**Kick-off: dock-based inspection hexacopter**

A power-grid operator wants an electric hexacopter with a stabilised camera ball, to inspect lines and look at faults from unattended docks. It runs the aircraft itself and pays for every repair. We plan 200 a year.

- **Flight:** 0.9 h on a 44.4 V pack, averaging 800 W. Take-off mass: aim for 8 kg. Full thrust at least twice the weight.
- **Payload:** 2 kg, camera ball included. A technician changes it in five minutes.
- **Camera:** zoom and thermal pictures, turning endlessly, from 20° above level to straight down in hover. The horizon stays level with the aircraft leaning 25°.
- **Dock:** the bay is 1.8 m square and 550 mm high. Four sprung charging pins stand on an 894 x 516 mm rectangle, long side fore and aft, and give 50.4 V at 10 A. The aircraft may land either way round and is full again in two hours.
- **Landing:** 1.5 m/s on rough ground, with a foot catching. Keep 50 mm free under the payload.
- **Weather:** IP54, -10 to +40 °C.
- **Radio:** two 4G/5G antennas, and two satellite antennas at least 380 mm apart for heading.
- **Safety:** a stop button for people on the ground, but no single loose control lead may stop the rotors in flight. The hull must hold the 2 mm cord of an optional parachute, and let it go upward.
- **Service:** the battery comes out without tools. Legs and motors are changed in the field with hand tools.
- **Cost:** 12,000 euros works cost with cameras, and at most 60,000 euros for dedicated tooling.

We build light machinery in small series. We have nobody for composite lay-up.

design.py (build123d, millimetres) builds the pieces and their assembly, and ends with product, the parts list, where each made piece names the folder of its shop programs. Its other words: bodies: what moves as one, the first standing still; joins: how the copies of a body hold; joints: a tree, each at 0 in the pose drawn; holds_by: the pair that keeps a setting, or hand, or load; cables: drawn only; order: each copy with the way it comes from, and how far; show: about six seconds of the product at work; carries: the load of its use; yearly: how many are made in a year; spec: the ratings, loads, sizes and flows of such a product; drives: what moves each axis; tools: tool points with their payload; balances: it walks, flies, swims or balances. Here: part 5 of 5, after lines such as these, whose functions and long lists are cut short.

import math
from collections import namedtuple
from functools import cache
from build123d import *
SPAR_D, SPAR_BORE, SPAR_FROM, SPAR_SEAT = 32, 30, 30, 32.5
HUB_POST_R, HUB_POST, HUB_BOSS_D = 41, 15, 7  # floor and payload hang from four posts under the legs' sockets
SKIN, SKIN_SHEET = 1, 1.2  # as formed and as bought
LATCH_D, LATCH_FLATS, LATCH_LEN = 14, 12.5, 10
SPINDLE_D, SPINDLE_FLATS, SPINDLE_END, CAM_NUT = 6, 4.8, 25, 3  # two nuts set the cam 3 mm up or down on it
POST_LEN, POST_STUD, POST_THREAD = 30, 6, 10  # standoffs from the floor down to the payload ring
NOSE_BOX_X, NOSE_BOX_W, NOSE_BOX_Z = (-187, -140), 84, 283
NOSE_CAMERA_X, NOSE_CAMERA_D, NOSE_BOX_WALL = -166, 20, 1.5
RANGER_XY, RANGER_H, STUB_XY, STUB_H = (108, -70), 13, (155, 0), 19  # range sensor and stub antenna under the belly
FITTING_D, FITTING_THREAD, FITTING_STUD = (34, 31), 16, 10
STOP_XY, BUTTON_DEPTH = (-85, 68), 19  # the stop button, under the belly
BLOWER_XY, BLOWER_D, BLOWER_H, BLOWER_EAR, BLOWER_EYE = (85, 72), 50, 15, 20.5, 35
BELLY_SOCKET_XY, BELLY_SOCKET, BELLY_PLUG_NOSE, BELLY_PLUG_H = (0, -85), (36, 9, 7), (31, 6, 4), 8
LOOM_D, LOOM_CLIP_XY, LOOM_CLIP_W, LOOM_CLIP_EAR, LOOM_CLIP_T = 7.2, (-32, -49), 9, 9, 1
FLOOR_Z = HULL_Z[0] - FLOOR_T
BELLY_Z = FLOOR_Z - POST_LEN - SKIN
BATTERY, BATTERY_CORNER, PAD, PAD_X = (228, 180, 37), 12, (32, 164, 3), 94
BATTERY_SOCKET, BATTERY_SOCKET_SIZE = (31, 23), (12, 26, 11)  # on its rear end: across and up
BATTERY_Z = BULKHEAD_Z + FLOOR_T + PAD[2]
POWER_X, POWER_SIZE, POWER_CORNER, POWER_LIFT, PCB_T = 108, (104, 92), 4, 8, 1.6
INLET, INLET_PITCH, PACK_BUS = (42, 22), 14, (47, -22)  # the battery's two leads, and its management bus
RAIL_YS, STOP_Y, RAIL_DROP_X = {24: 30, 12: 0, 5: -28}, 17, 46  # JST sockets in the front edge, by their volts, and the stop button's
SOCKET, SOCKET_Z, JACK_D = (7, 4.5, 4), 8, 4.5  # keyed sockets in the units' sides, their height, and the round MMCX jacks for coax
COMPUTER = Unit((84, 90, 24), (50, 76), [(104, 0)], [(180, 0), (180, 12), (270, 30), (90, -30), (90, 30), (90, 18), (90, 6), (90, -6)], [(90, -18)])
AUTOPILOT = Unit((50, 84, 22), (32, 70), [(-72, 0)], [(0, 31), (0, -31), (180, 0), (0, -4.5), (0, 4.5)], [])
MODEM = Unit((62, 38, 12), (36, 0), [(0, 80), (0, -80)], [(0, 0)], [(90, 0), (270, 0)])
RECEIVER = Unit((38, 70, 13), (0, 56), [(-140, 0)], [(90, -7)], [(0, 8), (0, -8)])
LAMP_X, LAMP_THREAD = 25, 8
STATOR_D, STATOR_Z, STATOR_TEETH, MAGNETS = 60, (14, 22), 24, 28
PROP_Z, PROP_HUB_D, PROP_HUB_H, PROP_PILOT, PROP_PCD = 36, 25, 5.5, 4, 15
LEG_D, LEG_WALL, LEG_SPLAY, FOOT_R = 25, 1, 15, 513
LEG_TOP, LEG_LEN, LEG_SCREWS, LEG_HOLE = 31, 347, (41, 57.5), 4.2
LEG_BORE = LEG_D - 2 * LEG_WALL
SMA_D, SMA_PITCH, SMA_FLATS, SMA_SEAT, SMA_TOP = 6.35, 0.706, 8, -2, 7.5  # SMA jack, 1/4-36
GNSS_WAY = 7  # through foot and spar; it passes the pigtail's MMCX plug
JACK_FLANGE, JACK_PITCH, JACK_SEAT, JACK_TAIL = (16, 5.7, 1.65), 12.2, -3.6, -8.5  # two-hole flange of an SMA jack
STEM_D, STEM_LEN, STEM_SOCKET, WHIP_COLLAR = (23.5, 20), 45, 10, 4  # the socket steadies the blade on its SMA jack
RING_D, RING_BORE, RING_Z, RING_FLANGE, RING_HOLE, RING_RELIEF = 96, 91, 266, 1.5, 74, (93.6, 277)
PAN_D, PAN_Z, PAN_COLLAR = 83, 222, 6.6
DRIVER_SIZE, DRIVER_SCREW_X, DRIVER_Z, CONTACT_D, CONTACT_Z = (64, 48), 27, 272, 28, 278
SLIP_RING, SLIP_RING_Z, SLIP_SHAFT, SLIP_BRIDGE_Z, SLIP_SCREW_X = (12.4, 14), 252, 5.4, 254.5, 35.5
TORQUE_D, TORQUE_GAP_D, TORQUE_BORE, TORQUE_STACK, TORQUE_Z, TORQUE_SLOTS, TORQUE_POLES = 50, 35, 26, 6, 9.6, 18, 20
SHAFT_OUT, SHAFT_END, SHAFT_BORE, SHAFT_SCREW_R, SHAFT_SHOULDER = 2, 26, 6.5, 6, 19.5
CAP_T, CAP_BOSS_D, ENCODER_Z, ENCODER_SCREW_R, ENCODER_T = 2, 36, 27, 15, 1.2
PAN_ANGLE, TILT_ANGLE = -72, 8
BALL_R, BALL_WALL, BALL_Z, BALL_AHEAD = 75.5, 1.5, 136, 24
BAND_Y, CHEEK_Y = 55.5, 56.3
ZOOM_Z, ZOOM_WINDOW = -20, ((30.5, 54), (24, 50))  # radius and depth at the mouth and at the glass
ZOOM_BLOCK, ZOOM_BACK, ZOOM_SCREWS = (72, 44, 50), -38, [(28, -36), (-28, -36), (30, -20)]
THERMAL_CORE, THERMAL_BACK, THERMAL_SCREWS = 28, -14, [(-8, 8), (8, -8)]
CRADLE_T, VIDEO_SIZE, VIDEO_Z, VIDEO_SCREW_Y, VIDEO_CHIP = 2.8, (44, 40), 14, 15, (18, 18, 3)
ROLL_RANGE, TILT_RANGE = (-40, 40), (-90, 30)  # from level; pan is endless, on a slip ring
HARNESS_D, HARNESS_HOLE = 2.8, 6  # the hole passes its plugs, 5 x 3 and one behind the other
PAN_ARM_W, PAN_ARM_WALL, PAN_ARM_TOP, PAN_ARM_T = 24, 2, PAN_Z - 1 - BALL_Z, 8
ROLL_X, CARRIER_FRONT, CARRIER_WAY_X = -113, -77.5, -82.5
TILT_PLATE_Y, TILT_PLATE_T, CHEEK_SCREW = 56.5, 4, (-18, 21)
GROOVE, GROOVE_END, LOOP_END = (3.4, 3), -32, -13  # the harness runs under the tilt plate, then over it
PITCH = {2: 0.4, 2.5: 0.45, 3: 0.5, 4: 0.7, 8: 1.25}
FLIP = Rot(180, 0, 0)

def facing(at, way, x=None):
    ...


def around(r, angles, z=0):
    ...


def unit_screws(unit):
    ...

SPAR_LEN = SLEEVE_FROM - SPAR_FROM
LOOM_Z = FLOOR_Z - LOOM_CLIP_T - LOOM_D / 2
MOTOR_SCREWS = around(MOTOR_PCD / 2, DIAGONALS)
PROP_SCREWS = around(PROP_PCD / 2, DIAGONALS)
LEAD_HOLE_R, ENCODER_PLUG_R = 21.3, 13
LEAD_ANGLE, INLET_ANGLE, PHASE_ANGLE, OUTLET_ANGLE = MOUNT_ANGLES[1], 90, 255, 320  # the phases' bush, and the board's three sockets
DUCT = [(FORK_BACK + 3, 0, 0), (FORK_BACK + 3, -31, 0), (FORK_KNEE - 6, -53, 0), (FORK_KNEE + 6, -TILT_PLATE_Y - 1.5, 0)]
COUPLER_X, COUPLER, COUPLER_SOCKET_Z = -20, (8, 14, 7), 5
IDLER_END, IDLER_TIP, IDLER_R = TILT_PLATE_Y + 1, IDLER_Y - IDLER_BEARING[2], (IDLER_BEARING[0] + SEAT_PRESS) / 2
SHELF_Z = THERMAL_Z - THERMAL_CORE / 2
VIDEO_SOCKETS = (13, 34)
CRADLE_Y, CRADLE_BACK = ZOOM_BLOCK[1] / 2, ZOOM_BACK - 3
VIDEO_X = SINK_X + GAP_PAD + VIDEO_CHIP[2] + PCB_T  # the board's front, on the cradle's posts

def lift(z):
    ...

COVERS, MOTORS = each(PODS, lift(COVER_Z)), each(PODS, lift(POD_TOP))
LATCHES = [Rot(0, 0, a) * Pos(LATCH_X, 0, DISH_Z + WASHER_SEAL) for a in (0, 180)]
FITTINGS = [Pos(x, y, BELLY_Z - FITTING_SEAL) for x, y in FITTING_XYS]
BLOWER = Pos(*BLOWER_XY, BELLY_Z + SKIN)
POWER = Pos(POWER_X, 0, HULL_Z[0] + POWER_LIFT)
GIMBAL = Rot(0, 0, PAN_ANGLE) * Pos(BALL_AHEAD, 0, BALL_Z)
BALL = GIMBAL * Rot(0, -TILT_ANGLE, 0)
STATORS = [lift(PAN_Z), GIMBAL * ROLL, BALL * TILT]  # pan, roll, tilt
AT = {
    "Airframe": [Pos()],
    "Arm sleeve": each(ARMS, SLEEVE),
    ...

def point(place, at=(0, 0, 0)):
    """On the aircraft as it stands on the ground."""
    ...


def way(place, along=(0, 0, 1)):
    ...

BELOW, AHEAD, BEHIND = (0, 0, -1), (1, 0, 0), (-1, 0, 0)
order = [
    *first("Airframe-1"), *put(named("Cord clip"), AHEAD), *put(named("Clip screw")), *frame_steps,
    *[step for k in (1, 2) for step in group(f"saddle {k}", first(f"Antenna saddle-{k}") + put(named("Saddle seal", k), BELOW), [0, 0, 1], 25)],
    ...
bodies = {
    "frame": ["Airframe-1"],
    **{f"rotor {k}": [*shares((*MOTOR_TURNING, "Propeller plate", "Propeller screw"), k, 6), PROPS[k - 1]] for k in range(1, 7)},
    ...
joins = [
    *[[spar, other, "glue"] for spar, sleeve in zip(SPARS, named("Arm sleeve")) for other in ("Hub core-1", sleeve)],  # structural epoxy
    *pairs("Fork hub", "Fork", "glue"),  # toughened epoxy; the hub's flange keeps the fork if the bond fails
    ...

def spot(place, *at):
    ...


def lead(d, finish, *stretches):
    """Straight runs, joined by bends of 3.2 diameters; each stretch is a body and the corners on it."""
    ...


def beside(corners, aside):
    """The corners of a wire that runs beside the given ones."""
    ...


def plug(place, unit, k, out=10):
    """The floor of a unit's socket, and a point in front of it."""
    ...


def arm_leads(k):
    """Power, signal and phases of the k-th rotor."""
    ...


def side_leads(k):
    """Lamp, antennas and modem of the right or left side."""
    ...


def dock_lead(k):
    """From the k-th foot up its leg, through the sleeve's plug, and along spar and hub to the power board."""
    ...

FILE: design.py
def rail_lead(volts, z, *corners):
    """From the power board's front edge down through the floor."""
    x, y, top = spot(POWER, -POWER_SIZE[0] / 2, RAIL_YS[volts], PCB_T + 2.5)
    return lead(2.4, BLACK, ("frame", (x, y, top), (RAIL_DROP_X, y, top), (RAIL_DROP_X, y, z), *corners))


def body_leads():
    computer, autopilot = AT["Computer"][0], AT["Flight controller"][0]
    pack = Vector(BATTERY[0] / 2 + BATTERY_SOCKET_SIZE[0], BATTERY_SOCKET[0], BATTERY_Z + BATTERY_SOCKET[1])
    inlet, bus = spot(POWER, *INLET, PCB_T), spot(POWER, *PACK_BUS, PCB_T + 6)
    battery = [[pack + Vector(0, y, 0), (inlet.X, inlet.Y + y, pack.Z), inlet + Vector(0, y, 0)] for y in (INLET_PITCH / 2, -INLET_PITCH / 2)]
    receiver, level = plug(AT["Satellite receiver"][0], RECEIVER, 0, 21), FLOOR_Z - SOCKET_Z
    supply, ethernet = plug(autopilot, AUTOPILOT, 0, 22), plug(autopilot, AUTOPILOT, 1, 22)
    return [*lead(6.5, RED, ("frame", *battery[0])), *lead(6.5, BLACK, ("frame", *battery[1])),
            *lead(2, GREY, ("frame", pack, (bus.X + 4, pack.Y, pack.Z), (bus.X + 4, 10, 370), (bus.X, bus.Y, 355), bus)),
            *rail_lead(12, level, plug(computer, COMPUTER, 0)[0]),
            *rail_lead(5, level - 3.5, (25, supply[0].Y, level - 3.5), (-12, supply[0].Y, level - 3.5), *supply[::-1]),
            *lead(2.2, GREY, ("frame", *plug(computer, COMPUTER, 1, 38), (12, 22, level + 3.5), (-10, ethernet[0].Y, level + 3.5), *ethernet[::-1])),
            *lead(1.8, GREY, ("frame", *receiver, (receiver[1].X, receiver[1].Y, level), *plug(autopilot, AUTOPILOT, 2, 18)[::-1]))]


def loom_leads():
    """Seven leads from the power board and the computer, through the clip and round the loop to the belly's plug."""
    (x, y), (plug_x, plug_y) = LOOM_CLIP_XY, BELLY_SOCKET_XY
    low, hood = FLOOR_Z - 16, BELLY_Z + SKIN + BELLY_SOCKET[2] + BELLY_PLUG_H / 2
    loom = [(35, y, low), (0, y, low), (x + 10, y, LOOM_Z), (x - 10, y, LOOM_Z), (x - 32, y, hood), (x - 80, y, hood), (x - 92, y - 12, hood),
            (x - 92, plug_y + 12, hood), (x - 80, plug_y, hood), (plug_x - BELLY_SOCKET[0] / 2, plug_y, hood)]
    middle, *outer = [beside(loom, (0, *at)) for at in [(0, 0), *[tuple(p.position)[:2] for p in around(2.3, range(0, 360, 60))]]]
    stop, drop = spot(POWER, -POWER_SIZE[0] / 2, STOP_Y, PCB_T + 2.5), (RAIL_DROP_X - 2.2, RAIL_YS[24] - 1)
    wires = [*rail_lead(24, low, (RAIL_DROP_X + 8, y + 16, low), *middle),
             *lead(1.6, RED, ("frame", stop, (stop.X - 9, stop.Y, stop.Z), (*drop, stop.Z - 1), (*drop, low), (RAIL_DROP_X + 5, y + 17, low), *outer[0]))]
    for k, (d, finish) in enumerate(((2.2, GREY), (1.5, GREY), (1.5, GREY), (1.2, BLACK), (1.5, COAX))):
        socket = plug(AT["Computer"][0], COMPUTER, 4 + k, 12 + 2.2 * k)
        wires += lead(d, finish, ("frame", *socket, (56, socket[1].Y, socket[1].Z - 2), *outer[1 + k]))
    return wires


def belly_leads():
    """From the belly's socket, along its bottom: landing camera, stop button, the payload's 24 V and data, blower, stub antenna, range sensor."""
    lying, studs = BELLY_Z + SKIN + 2.5, [spot(fitting, 0, 0, FITTING_STUD) for fitting in FITTINGS]
    camera, button, fan = Vector(NOSE_CAMERA_X, 0, NOSE_BOX_Z + 21.2), spot(FITTINGS[3], 0, 0, BUTTON_DEPTH), BLOWER * Rot(0, 0, 160)

    def over(top, high, *toward):
        return [(*toward, top.Z + high), top + Vector(0, 0, high), top]

    runs = [(1.5, GREY, (-60, -38, lying), (-128, -14, lying), *over(camera, 6, -150, -6)),
            (1.6, RED, (-18, -15, lying), (-18, 30, lying), (-48, 50, lying), *over(button, 6, -70, 62)),
            (2.4, BLACK, (-4, -34, lying), *over(studs[2] + Vector(-3, 0, 0), 8, -3, -14)),
            (2.2, GREY, (2, -34, lying), *over(studs[2] + Vector(3, 0, 0), 8, 3, -14)),
            (1.2, BLACK, (19, -20, lying), (22, 50, lying), *[spot(fan, BLOWER_D / 2 + out, 0, 4) for out in (12, 0)]),
            (1.5, COAX, (40, -52, lying), (146, -46, lying), *over(studs[1], 6, STUB_XY[0], -20)),
            (1.5, GREY, (70, -66, lying), *over(studs[0], 6, RANGER_XY[0] - 18, RANGER_XY[1]))]
    x, y = BELLY_SOCKET_XY[0] - 15, BELLY_SOCKET_XY[1] + BELLY_SOCKET[1] / 2
    return [wire for k, (d, finish, *corners) in enumerate(runs) for wire in lead(d, finish, ("frame", (x + 5 * k, y, lying), (x + 5 * k, y + 22 - 2 * k, lying), *corners))]


def gimbal_leads():
    """The harness has three lengths: slip ring to roll board, roll board to the coupler under the right cheek, coupler to video board.
    It twists in the roll shaft and the idler pin; two loops take up the dampers' travel."""
    def on(place, *points):
        return [spot(place, *at) for at in points]

    def on_board(k, angle, r, z=ENCODER_Z + ENCODER_T + 2):
        return spot(STATORS[k] * Rot(0, 0, angle), r, 0, z)

    def from_video(column, row, out=10):
        return [(VIDEO_X + 4 + step, column * VIDEO_SOCKETS[0], VIDEO_Z + row * VIDEO_SOCKETS[1] / 2) for step in (0, out)]

    def loop(start, side):
        y, z = side * (DRIVER_SIZE[1] / 2 + 9.5), DRIVER_Z + PCB_T + 3.4
        return lead(HARNESS_D, BLACK, ("frame", start, (0, y, start[2]), (0, y, z), (0, side * DRIVER_SIZE[1] / 2, z)))

    phases = [wire for k, body in enumerate(("frame", "pan arm", "ball")) for wire in lead(2.4, BLACK, (
        body, on_board(k, LEAD_ANGLE, LEAD_HOLE_R, TORQUE_Z + TORQUE_STACK + 4), on_board(k, LEAD_ANGLE, LEAD_HOLE_R), on_board(k, PHASE_ANGLE - 19, ENCODER_PLUG_R + 0.7)))]
    groove, board, back = PAN_ARM_TOP - PAN_ARM_T + 1.6, ENCODER_Z + ENCODER_T + 2, from_video(0, 0)[1][0]
    to_roll = [*on(GIMBAL, (-BALL_AHEAD, 0, PAN_Z + SHAFT_END - 5 - BALL_Z), (-BALL_AHEAD, 0, groove), (-60, 0, groove), (CARRIER_WAY_X, 0, 57), (CARRIER_WAY_X, 0, 24)),
               on_board(1, INLET_ANGLE, ENCODER_PLUG_R + 2)]
    coupler, socket = -TILT_PLATE_Y - TILT_PLATE_T - COUPLER_SOCKET_Z, COUPLER[0] / 2 - 2.5
    to_cheek = [("pan arm", on_board(1, OUTLET_ANGLE, ENCODER_PLUG_R - 2), on_board(1, 0, 0)),
                ("fork", *on(GIMBAL, *DUCT, (GROOVE_END - 2, DUCT[-1][1], 0), (COUPLER_X - 6, coupler, 0), (COUPLER_X - socket, coupler, 0)))]
    to_ball = [("fork", *on(GIMBAL, (COUPLER_X + socket, coupler, 0), (COUPLER_X + 5, coupler, 0), (0, coupler - 4.8, 0), (0, 2 - TILT_PLATE_Y, 0))),
               ("ball", *on(BALL, (0, 2 - IDLER_TIP, 0), (0, -31, 0), (back, -31, 8), *from_video(-1, 1)[::-1]))]
    to_tilt = [*on(BALL, *from_video(1, 1), (back + 20, BAND_Y - board, 27), (0, BAND_Y - board, 27)), on_board(2, INLET_ANGLE, ENCODER_PLUG_R + 2)]
    near = from_video(0, 0, 6)[1][0]
    side, low = CRADLE_Y + 2, ZOOM_Z - 14  # round the heat bridge
    cameras = [[from_video(0, 1)[0], (THERMAL_BACK, 0, from_video(0, 1)[0][2])],
               [*from_video(1, -1, 6), (near, side, from_video(1, -1)[0][2]), (near, side, low), (near, 10, low), (ZOOM_BACK, 10, low)]]
    return [*loop(tuple(on_board(0, INLET_ANGLE, ENCODER_PLUG_R + 2)), 1), *loop((0, -SLIP_RING[0] / 2, SLIP_BRIDGE_Z + 4.5), -1), *phases,
            *lead(HARNESS_D, BLACK, ("pan arm", *to_roll)), *lead(HARNESS_D, BLACK, *to_cheek), *lead(HARNESS_D, BLACK, *to_ball), *lead(2.4, BLACK, ("ball", *to_tilt)),
            *[wire for run in cameras for wire in lead(1.2, BLACK, ("ball", *on(BALL, *run)))]]


RED, BLACK, GREY, COAX = "#b01818 rubber", "black rubber", "#77777a rubber", "#a8763c plastic"
cables = [*body_leads(), *loom_leads(), *belly_leads(), *[wire for k in range(6) for wire in arm_leads(k)], *side_leads(0), *side_leads(1), *gimbal_leads(),
          *[wire for k in range(4) for wire in dock_lead(k)]]

ANODISED, SINTERED, BRIGHT, DARK = "#1c1c1e anodised", "#242426 plastic", "aluminium", "blackened steel"


def made(name, material, finish):
    return {name: {"folder": name.lower().replace(" ", "_"), "material": material, "finish": finish}}


def bought(name, what, finish, material, grams, *threads):
    return {name: {"bought": what, "finish": finish, "material": material, "grams": grams, **({"threads": list(threads)} if threads else {})}}


def springy(piece):
    return {name: {**words, "flexible": True} for name, words in piece.items()}


def standard(what, finish, *names):
    return {name: {"bought": what, "finish": finish} for name in names}


def thread(place, d, long, male=False, pitch=None):
    """From the place, down its -Z, in the piece's own frame."""
    start, end = ([round(v, 3) for v in spot(place, 0, 0, z)] for z in (0, -long))
    return {"male": male, "d": d, "pitch": pitch or PITCH[d], "from": start, "to": end}


def feet(unit):
    return [thread(Pos(x, y, 0) * FLIP, 3, 7) for x, y in unit_screws(unit)]


def standoff(name, long, grams):
    return bought(name, f"hexagon standoff M3 x {long}, male-female, 5.5 across flats", BRIGHT, "aluminium", grams,
                  thread(Pos(), 3, POST_STUD, True), thread(lift(long), 3, POST_THREAD))


AL, SHEET = "aluminium 6061-T6", "aluminium 5052-H32"
MOTOR = "brushless outrunner motor 6008, 160 KV, 44 V 900 W, 24 slots 28 poles, IP54"
TORQUE = "frameless torque motor 50 x 6, bore 26, 0.2 N m, 24 V"
TUBE = f"roll-wrapped carbon fibre tube {SPAR_D} x {SPAR_BORE}, cut to {SPAR_LEN}"
DAMPER = "hollow silicone damper 20 x 12 with a buttoned neck, vulcanised to its base plate; 4 N/mm in push and pull, for 12 N"
BELLY_CONNECTOR = "latching connector, socket and plug with hood, 20 ways of 3 A and one coax"
LARGE_WASHER = "large washer ISO 7093 M3, 3.2 x 9 x 0.8"
SLIP = "capsule slip ring 12.4 x 14, 12 ways of 2 A, for 100 Mbit Ethernet"
LATCH = "sealed quarter-turn compression latch M14 with detent, wing knob and adjustable grip"
pieces = {
    **made("Airframe", "PP", "#141415 plastic"), **made("Arm sleeve", "aluminium 7075-T6", ANODISED), **made("Cord clip", "PA12", SINTERED),
    **made("Lid", "ASA", "#303033 plastic"), **made("Belly", "ASA", "#262628 plastic"), **made("Nose box", "PA12", SINTERED), **made("Rim seal", "foam", "black rubber"),
    **made("Floor", SHEET, BRIGHT), **made("Bulkhead", SHEET, BRIGHT), **made("Latch cam", "stainless steel 304", "stainless steel"),
    **made("Battery pad", "foam", "black rubber"), **made("Power board", "FR4", "green"), **made("Neck seal", "foam", "black rubber"),
    **made("Hub core", "aluminium 7075-T6", ANODISED), **made("Spar saddle", "PA12", SINTERED), **made("Lid lug", "PA12", SINTERED),
    **made("Lid seal", "foam", "black rubber"), **made("Ring seal", "foam", "black rubber"), **made("Stage seal", "foam", "black rubber"), **made("Slip ring bridge", "PA12", SINTERED),
    **made("Hub guard", "PA12", SINTERED), **made("Roll housing", AL, ANODISED), **made("Trim plate", "stainless steel 304", "stainless steel"),
    **made("Pod", AL, ANODISED), **made("Pod gasket", "foam", "black rubber"), **made("Pod cover", AL, ANODISED), **made("Propeller plate", AL, BRIGHT),
    **made("Leg bracket", "aluminium 7075-T6", ANODISED), **made("Foot", "rubber EPDM", "#2c2c2c rubber"),
    **made("Antenna saddle", "PA12", SINTERED), **made("Saddle seal", "foam", "black rubber"), **made("Antenna bracket", "PA12", SINTERED),
    **made("Payload ring", AL, ANODISED), **made("Gimbal cap", AL, ANODISED), **made("Pan housing", "PA12", SINTERED),
    **made("Joint housing", AL, ANODISED), **made("Joint cap", AL, ANODISED), **made("Joint shaft", "aluminium 7075-T6", BRIGHT), **made("Idler pin", "aluminium 7075-T6", BRIGHT),
    **made("Pan arm", AL, "#444446 anodised"), **made("Roll carrier", AL, ANODISED), **made("Fork", "PA12", SINTERED), **made("Tilt plate", AL, "#444446 anodised"),
    **made("Cheek", "PA12", SINTERED), **made("Band left", "PA12", SINTERED), **made("Band right", "PA12", SINTERED), **made("Bezel", "PA12", SINTERED),
    **made("Camera cradle", "PA12", SINTERED), **made("Idler seat", AL, BRIGHT), **made("Heat sink", AL, ANODISED), **made("Heat bridge", "aluminium 6063-T6", BRIGHT),
    **made("Fork hub", AL, ANODISED), **made("Dock contact", "brass C360", "gold"),
    **bought("Dock plug", "gold-plated 2 mm bullet plug for a 0.75 mm2 lead", "gold", "brass", 0.4),
    **bought("Spar", TUBE, "#141415 plastic", "carbon laminate", 53.3),
    **bought("Side spar", f"{TUBE}, drilled {GNSS_WAY} through one wall", "#141415 plastic", "carbon laminate", 53.3),
    **bought("Leg", f"roll-wrapped carbon fibre tube {LEG_D} x {LEG_BORE}, plies along and round it, cut to {LEG_LEN}, cross-drilled {LEG_HOLE} twice",
             "#141415 plastic", "carbon laminate", 40.2),
    **bought("Motor base", MOTOR, BRIGHT, "aluminium", 27, *[thread(p * FLIP, 3, 5.5) for p in MOTOR_SCREWS]),
    **bought("Motor stator", MOTOR, "steel", "laminated silicon steel", 48), **bought("Motor winding", MOTOR, "copper", "copper", 36),
    **bought("Motor boot", MOTOR, "black rubber", "silicone", 1), **bought("Motor bearing", MOTOR, "steel", "bearing steel", 3.5),
    **bought("Motor ring", MOTOR, "#101012 paint", "steel with neodymium magnets", 36),
    **bought("Motor bell", MOTOR, BRIGHT, "aluminium", 25, *[thread(lift(PROP_Z) * p, 3, 6) for p in PROP_SCREWS]),
    **bought("Propeller CCW", "carbon propeller 21 x 6.3 inch, anticlockwise", "#2a2a2c plastic", "carbon laminate", 34),
    **bought("Propeller CW", "carbon propeller 21 x 6.3 inch, clockwise", "#2a2a2c plastic", "carbon laminate", 34),
    **bought("Speed controller", "field-oriented speed controller board 12S 40 A with isolated CAN, 12 V lamp outlet and insulating thermal pad", "#14402a plastic", "FR4", 24),
    **bought("Green lamp", "navigation lamp LED green 12 V 1 W, M8", "#12301c plastic", "PC", 3, thread(FLIP, LAMP_THREAD, 7, True)),
    **bought("Red lamp", "navigation lamp LED red 12 V 1 W, M8", "#381212 plastic", "PC", 3, thread(FLIP, LAMP_THREAD, 7, True)),
    **bought("Vent plug", "membrane vent plug M8", "black plastic", "PA6", 1, thread(FLIP, LAMP_THREAD, 6, True)),
    **bought("Vent membrane", "self-adhesive water-repellent polyester vent mesh 40 x 24", "black plastic", "PET", 0.2),
    **bought("Coax grommet", "slit push-in cable seal for an 8 mm hole and a 1.8 mm cable", "black rubber", "rubber EPDM", 0.2),
    **bought("Sleeve plug", "slit push-in cable seal for an 8 mm hole and a 1.8 mm cable", "black rubber", "rubber EPDM", 0.2),
    **bought("Axis plug", "push-in blind plug for a 6 mm hole", "black rubber", "rubber EPDM", 0.1),
    **bought("Belly socket", BELLY_CONNECTOR, "black plastic", "PA6", 3), **bought("Belly plug", BELLY_CONNECTOR, "black plastic", "PA6", 4),
    **bought("Loom clip", "P-clip for a 7 mm loom, 9 wide, for M3", "black plastic", "PA6", 0.5),
    **bought("Encoder pad", "soft thermal gap pad 18 x 18 x 1.5, 3 W/m K", "#8a9bb0 rubber", "silicone", 1.4),
    **bought("Camera pad", "soft thermal gap pad 36 x 15 x 1.5, 3 W/m K", "#8a9bb0 rubber", "silicone", 2.3),
    **bought("Lead bush", "push-in cable bush for a 5 mm hole, bore 3", "black rubber", "rubber EPDM", 0.1),
    **bought("Pan liner", "silicone sleeve 6.7 x 5.4, 5 long", "white rubber", "silicone", 0.1),
    **bought("Idler liner", "slit silicone sleeve 6.7 x 5.4, cut to length", "white rubber", "silicone", 0.2),
    **bought("Harness seal", "slit cable seal for a 6 mm hole and a 2.8 mm cable", "black rubber", "rubber EPDM", 0.1),
    **bought("Harness coupler", "in-line coupler for micro plugs, 2 + 4 ways", "white plastic", "PA6", 0.6),
    **bought("Slip ring", SLIP, "black plastic", "PC", 5), **bought("Slip ring rotor", SLIP, "gold", "brass", 2),
    **bought("Blower", "radial blower fan 50 x 50 x 15, 12 V 2 W, 8 m3/h", "black plastic", "PBT-GF30", 24),
    **bought("Intake mesh", "self-adhesive water-repellent polyester vent mesh, round 34.5", "black plastic", "PET", 0.2),
    **bought("Breather mesh", "self-adhesive water-repellent polyester vent mesh 10 x 10", "black plastic", "PET", 0.05),
    **bought("Payload socket", "sealed spring-pin contact block, 6 ways, 30 V 5 A, M16", "black plastic", "PA6", 9, thread(FLIP, FITTING_THREAD, FITTING_STUD, True, 1.5)),
    **bought("Stop button", "sealed latching push switch M16, changeover, gold contacts, IP67, 60 V 1 A", "#1c1c1e plastic", "PA6", 7, thread(FLIP, FITTING_THREAD, FITTING_STUD, True, 1.5)),
    **springy(bought("Large grommet", "rubber grommet for a 20 mm hole, 20 x 15, 1.5 mm panel", "black rubber", "rubber", 1.9)),
    **springy(bought("Small grommet", "rubber grommet for a 14 mm hole, 14 x 10, 1.5 mm panel", "black rubber", "rubber", 1.06)),
    **bought("Latch seal", "rubber sealing washer 14 x 20 x 1", "black rubber", "rubber EPDM", 0.2),
    **bought("Fitting seal", "closed-cell sponge sealing washer 16 x 22 x 2", "black rubber", "foam", 0.1),
    **bought("Seam cord", "closed-cell silicone foam cord 2.5, 107 long", "black rubber", "foam", 0.15),
    **bought("Lower seam cord", "closed-cell silicone foam cord 2.5, 114 long", "black rubber", "foam", 0.15),
    **bought("Antenna jack", "SMA two-hole flange jack with pigtail and MMCX plug", "gold", "brass", 3,
             thread(lift(SMA_TOP), SMA_D, SMA_TOP - JACK_SEAT - JACK_FLANGE[2], True, SMA_PITCH)),
    **bought("Stem jack", "SMA bulkhead jack, straight, with pigtail and MMCX plug", "gold", "brass", 3, thread(lift(SMA_TOP), SMA_D, SMA_TOP - SMA_SEAT, True, SMA_PITCH)),
    **bought("Jack nut", "panel nut 1/4-36", "gold", "brass", 0.3, thread(FLIP, SMA_D, 1.8, pitch=SMA_PITCH)),
    **bought("Satellite antenna", "helical multi-band GNSS antenna, SMA", "#3a3a3c plastic", "PC", 32, thread(lift(2.5) * FLIP, SMA_D, SMA_TOP - 1.5, pitch=SMA_PITCH)),
    **bought("Cellular antenna", "4G/5G blade antenna, SMA", "#1c1c1e plastic", "PC", 38, thread(lift(STEM_SOCKET - 2.5), SMA_D, SMA_TOP - 1.5, pitch=SMA_PITCH)),
    **bought("Battery", "lithium-ion battery pack 12S 44.4 V 16.5 Ah 730 Wh, 10C 165 A, with fuse, protection, balancer and thermistor", "#2b3a55 plastic", "lithium cells", 2880),
    "Battery strap": {"bought": "battery strap 16 mm with buckle", "finish": "black fabric", "material": "fabric", "grams": 9},
    **bought("Computer", "mission computer with graphics processor, Wi-Fi and remote ID, 12 V 15 W, with 5 V in its Ethernet socket, finned case", "#505258 paint", "aluminium", 170, *feet(COMPUTER)),
    **bought("Flight controller", "flight controller with three damped inertial units, barometer and compass, 5 V 2.5 W, with a second supply input in its Ethernet socket", "#c86414 paint", "aluminium", 70, *feet(AUTOPILOT)),
    **bought("Modem", "4G/5G modem with two SIMs, 5 V 4 W", BRIGHT, "aluminium", 32, *feet(MODEM)),
    **bought("Satellite receiver", "dual RTK satellite receiver, 5 V 1 W", BRIGHT, "aluminium", 32, *feet(RECEIVER)),
    **bought("Landing camera", "landing camera module 5 V 1 W", "black plastic", "PC", 8),
    **bought("Range sensor", "laser range sensor 5 V 1 W, M16", "#1c1c1e plastic", "PC", 14, thread(FLIP, FITTING_THREAD, FITTING_STUD, True, 1.5)),
    **bought("Stub antenna", "Wi-Fi and remote ID stub antenna, M16", "#1c1c1e plastic", "PC", 12, thread(FLIP, FITTING_THREAD, FITTING_STUD, True, 1.5)),
    **bought("Fitting nut", "panel nut M16 x 1.5", "black plastic", "PA6", 1, thread(FLIP, FITTING_THREAD, 4, pitch=1.5)),
    **bought("Latch body", LATCH, "black plastic", "PA6-GF30", 3, thread(Pos(), LATCH_D, LATCH_LEN, True, 1)),
    **bought("Latch knob", LATCH, DARK, "zinc", 6, thread(lift(-LATCH_LEN - 0.5), SPINDLE_D, SPINDLE_END - LATCH_LEN - 0.5, True, 1)),
    **bought("Latch nut", "panel nut M14 x 1", "black plastic", "PA6", 1, thread(FLIP, LATCH_D, 3, pitch=1)),
    **bought("Board standoff", f"hexagon standoff M3 x {POWER_LIFT}, female-female, 5.5 across flats", BRIGHT, "aluminium", 0.5, thread(FLIP, 3, POWER_LIFT)),
    **standoff("Hub post", HUB_POST, 1), **standoff("Payload post", POST_LEN, 2),
    **bought("Gimbal driver", "three-axis gimbal controller board 24 V with CAN, Ethernet bridge and contact rings", "#14402a plastic", "FR4", 18),
    **springy(bought("Damper", DAMPER, "#303030 rubber", "silicone", 1.7)), **bought("Damper washer", DAMPER, BRIGHT, "aluminium", 1),
    **bought("Damper spacer", "aluminium round spacer M3 x 15, plain, outside 6", BRIGHT, "aluminium", 0.82),
    **bought("Torque stack", TORQUE, "steel", "laminated silicon steel", 30), **bought("Torque winding", TORQUE, "copper", "copper, potted", 18),
    **bought("Torque rotor", TORQUE, "nickel", "steel ring with neodymium magnets", 26),

    **springy(bought("Wave washer", "bearing preload wave washer 22 x 26 x 0.3", "steel", "spring steel", 0.4)),
    **bought("Encoder magnet", "ring magnet 18 x 12 x 2, multipole", "nickel", "neodymium", 2),
    **bought("Encoder board", "gimbal motor driver board 24 V 5 A with CAN and off-axis absolute encoder, 16 bit", "#14402a plastic", "FR4", 5),
    **bought("Zoom camera", "HD block camera with 30x optical zoom, 12 V 4 W", "#18181a plastic", "PC", 210,
             *[thread(facing((x, -CRADLE_Y, z), (0, -1, 0)), 2, 4.5) for x, z in ZOOM_SCREWS]),
    **bought("Thermal camera", "thermal camera core 640 x 512 with 19 mm lens, 5 V 1 W", "#18181a paint", "aluminium", 48,
             *[thread(Pos(x, y, SHELF_Z) * FLIP, 2, 4.5) for x, y in THERMAL_SCREWS]),
    **bought("Video board", "video encoder board with inertial unit, 24 V 3 W", "#14402a plastic", "FR4", 14),
    **bought("Zoom glass", "optical window 50 x 2", "clear", "glass", 10), **bought("Thermal glass", "germanium window 32 x 2", "#3a2c28 paint", "germanium", 8.5),
    **standard("BEARING 6803", "steel", "Joint outer ring", "Joint inner ring"), **standard("BEARING 6801", "steel", "Idler outer ring", "Idler inner ring"),
    **bought("Floor washer", LARGE_WASHER, "stainless steel", "stainless steel 304", 0.35),
    **bought("Saddle washer", LARGE_WASHER, "stainless steel", "stainless steel 304", 0.35),
    **standard("INSERT M2.5x4", "brass", "Fork insert", "Cradle insert"), **standard("INSERT M3x5", "brass", "Saddle insert"),
    **standard("CLINCH M3", "stainless steel", "Clinch nut"), **standard("ISO4035 M6", "stainless steel", "Cam nut"), **standard("ISO2338 3x5", "stainless steel", "Stop pin"),
    **standard("ISO2338 3x4", "stainless steel", "Bayonet pin"),
    **standard("ORING 3x1", "black rubber", "Screw ring"), **standard("ORING 30x1.5", "black rubber", "Antenna ring"),
    **standard("ORING 30x2", "black rubber", "Spar ring"),
    **standard("ISO10642 M3x6", DARK, "Coupling screw"),
    **standard("ISO4762 M2.5x10", "stainless steel", "Pan screw"),
    **standard("ISO4762 M2.5x8", "stainless steel", "Hub screw"),
    **standard("ISO4762 M2x4", "stainless steel", "Encoder screw"),
    **standard("ISO4762 M2x6", "stainless steel", "Camera screw"),
    **standard("ISO4762 M2x8", DARK, "Cheek screw"),
    **standard("ISO4762 M3x10", "stainless steel", "Ring screw"),
    **standard("ISO7380 M2.5x20", DARK, "Carrier screw"),
    **standard("ISO7380 M2.5x6", "stainless steel", "Controller screw", "Driver screw", "Cap screw", "Mount screw", "Lug screw"),
    **standard("ISO7380 M2.5x6", DARK, "Cover screw"),
    **standard("ISO7380 M2.5x8", "stainless steel", "Fork screw", "Trim screw"),
    **standard("ISO7380 M3x12", "stainless steel", "Propeller screw"),
    **standard("ISO7380 M3x5", "stainless steel", "Board screw", "Deck screw"),
    **standard("ISO7380 M3x5", DARK, "Rim screw", "Neck screw"),
    **standard("ISO7380 M3x6", "stainless steel", "Saddle screw", "Bulkhead screw", "Floor screw", "Unit screw", "Motor screw", "Loom screw"),
    **standard("ISO7380 M3x6 10.9", "zinc steel", "Bracket screw"),  # class 10.9, zinc flake coated: the inner pair takes the leg's moment
    **standard("ISO7380 M3x25", "stainless steel", "Damper bolt"),
    **standard("ISO7380 M4x6", "stainless steel", "Leg screw"),
    **standard("TAPPING 2.2x13", DARK, "Band screw"),
    **standard("TAPPING 2.2x6.5", "stainless steel", "Video screw", "Bridge screw", "Clip screw", "Jack screw"),
    **standard("TAPPING 2.2x6.5", DARK, "Blower screw", "Stem screw", "Sink screw"),
}

RATED, PEAK = 0.2, 0.55  # of the gimbal's torque motors, direct drive
product = {
    "name": "Industrial hexacopter with camera ball",
    "yearly": 200,
    "pieces": pieces,
    "bodies": bodies,
    "joins": joins,
    "joints": [
        *[{"name": f"rotor {k}", "type": "hinge", "on": "frame", "moves": f"rotor {k}", "at": point(motor, (0, 0, STATOR_Z[0])), "axis": [0, 0, 1]}
          for k, motor in enumerate(MOTORS, 1)],
        {"name": "pan", "type": "hinge", "on": "frame", "moves": "pan arm", "at": point(STATORS[0]), "axis": [0, 0, 1]},
        {"name": "roll", "type": "hinge", "on": "pan arm", "moves": "fork", "at": point(STATORS[1]), "axis": way(GIMBAL, AHEAD), "range": list(ROLL_RANGE)},
        {"name": "tilt", "type": "hinge", "on": "fork", "moves": "ball", "at": point(STATORS[2]), "axis": way(GIMBAL, (0, -1, 0)), "range": [a - TILT_ANGLE for a in TILT_RANGE]},
        *[{"name": f"latch {k}", "type": "hinge", "on": "frame", "moves": f"latch {k}", "at": point(latch), "axis": [0, 0, 1],
           "range": [0, 90], "holds_by": [f"Latch body-{k}", f"Latch knob-{k}"]} for k, latch in enumerate(LATCHES, 1)],
    ],
    "drives": [
        # A propeller takes 0.35 N m for 15 N at 3000 rpm, in hover, and 1 N m for 42 N at 5000 rpm: 2.8 times the weight in all.
        *[{"joint": f"rotor {k}", "by": [f"Motor stator-{k}", f"Motor ring-{k}"], "rated": 0.8, "peak": 1.3, "speed": 30000} for k in range(1, 7)],
        {"joint": "pan", "by": ["Torque stack-1", "Torque rotor-1"], "rated": RATED, "peak": PEAK, "speed": 120},
        {"joint": "roll", "by": ["Torque stack-2", "Torque rotor-2"], "rated": RATED, "peak": PEAK, "speed": 120},
        {"joint": "tilt", "by": ["Torque stack-3", "Torque rotor-3"], "rated": RATED, "peak": PEAK, "speed": 120},
    ],
    "tools": [{"on": "Payload ring-1", "at": point(lift(RING_Z)), "payload_kg": 2}],  # the camera ball counts toward it
    "balances": True,
    "cables": cables,
    "order": order,
    "show": [{"move": {**{f"rotor {k}": turns * 360 * (1 if k % 2 else -1) for k in range(1, 7)}, **aim}, "seconds": 1.5, "steady": True}
             for turns, aim in ((3, {"pan": 50, "tilt": -40}), (6, {"pan": -40, "tilt": -95, "roll": 25}), (9, {"pan": -130, "tilt": -20, "roll": -25}),
                                (12, {"pan": 0, "tilt": 0, "roll": 0}))],
    "carries": [{"on": ["Payload ring-1"], "newtons": 20}],
    "spec": {"grams": 8000, "volts": 44.4, "watts": 800, "run_hours": 0.9, "ip": 54,
             "loads": [{"on": f"Pod-{k}", "newtons": 42, "way": [0, 0, 1], "at": point(MOTORS[k - 1])} for k in (1, 2)]},  # full thrust, on a rear and a side arm
}
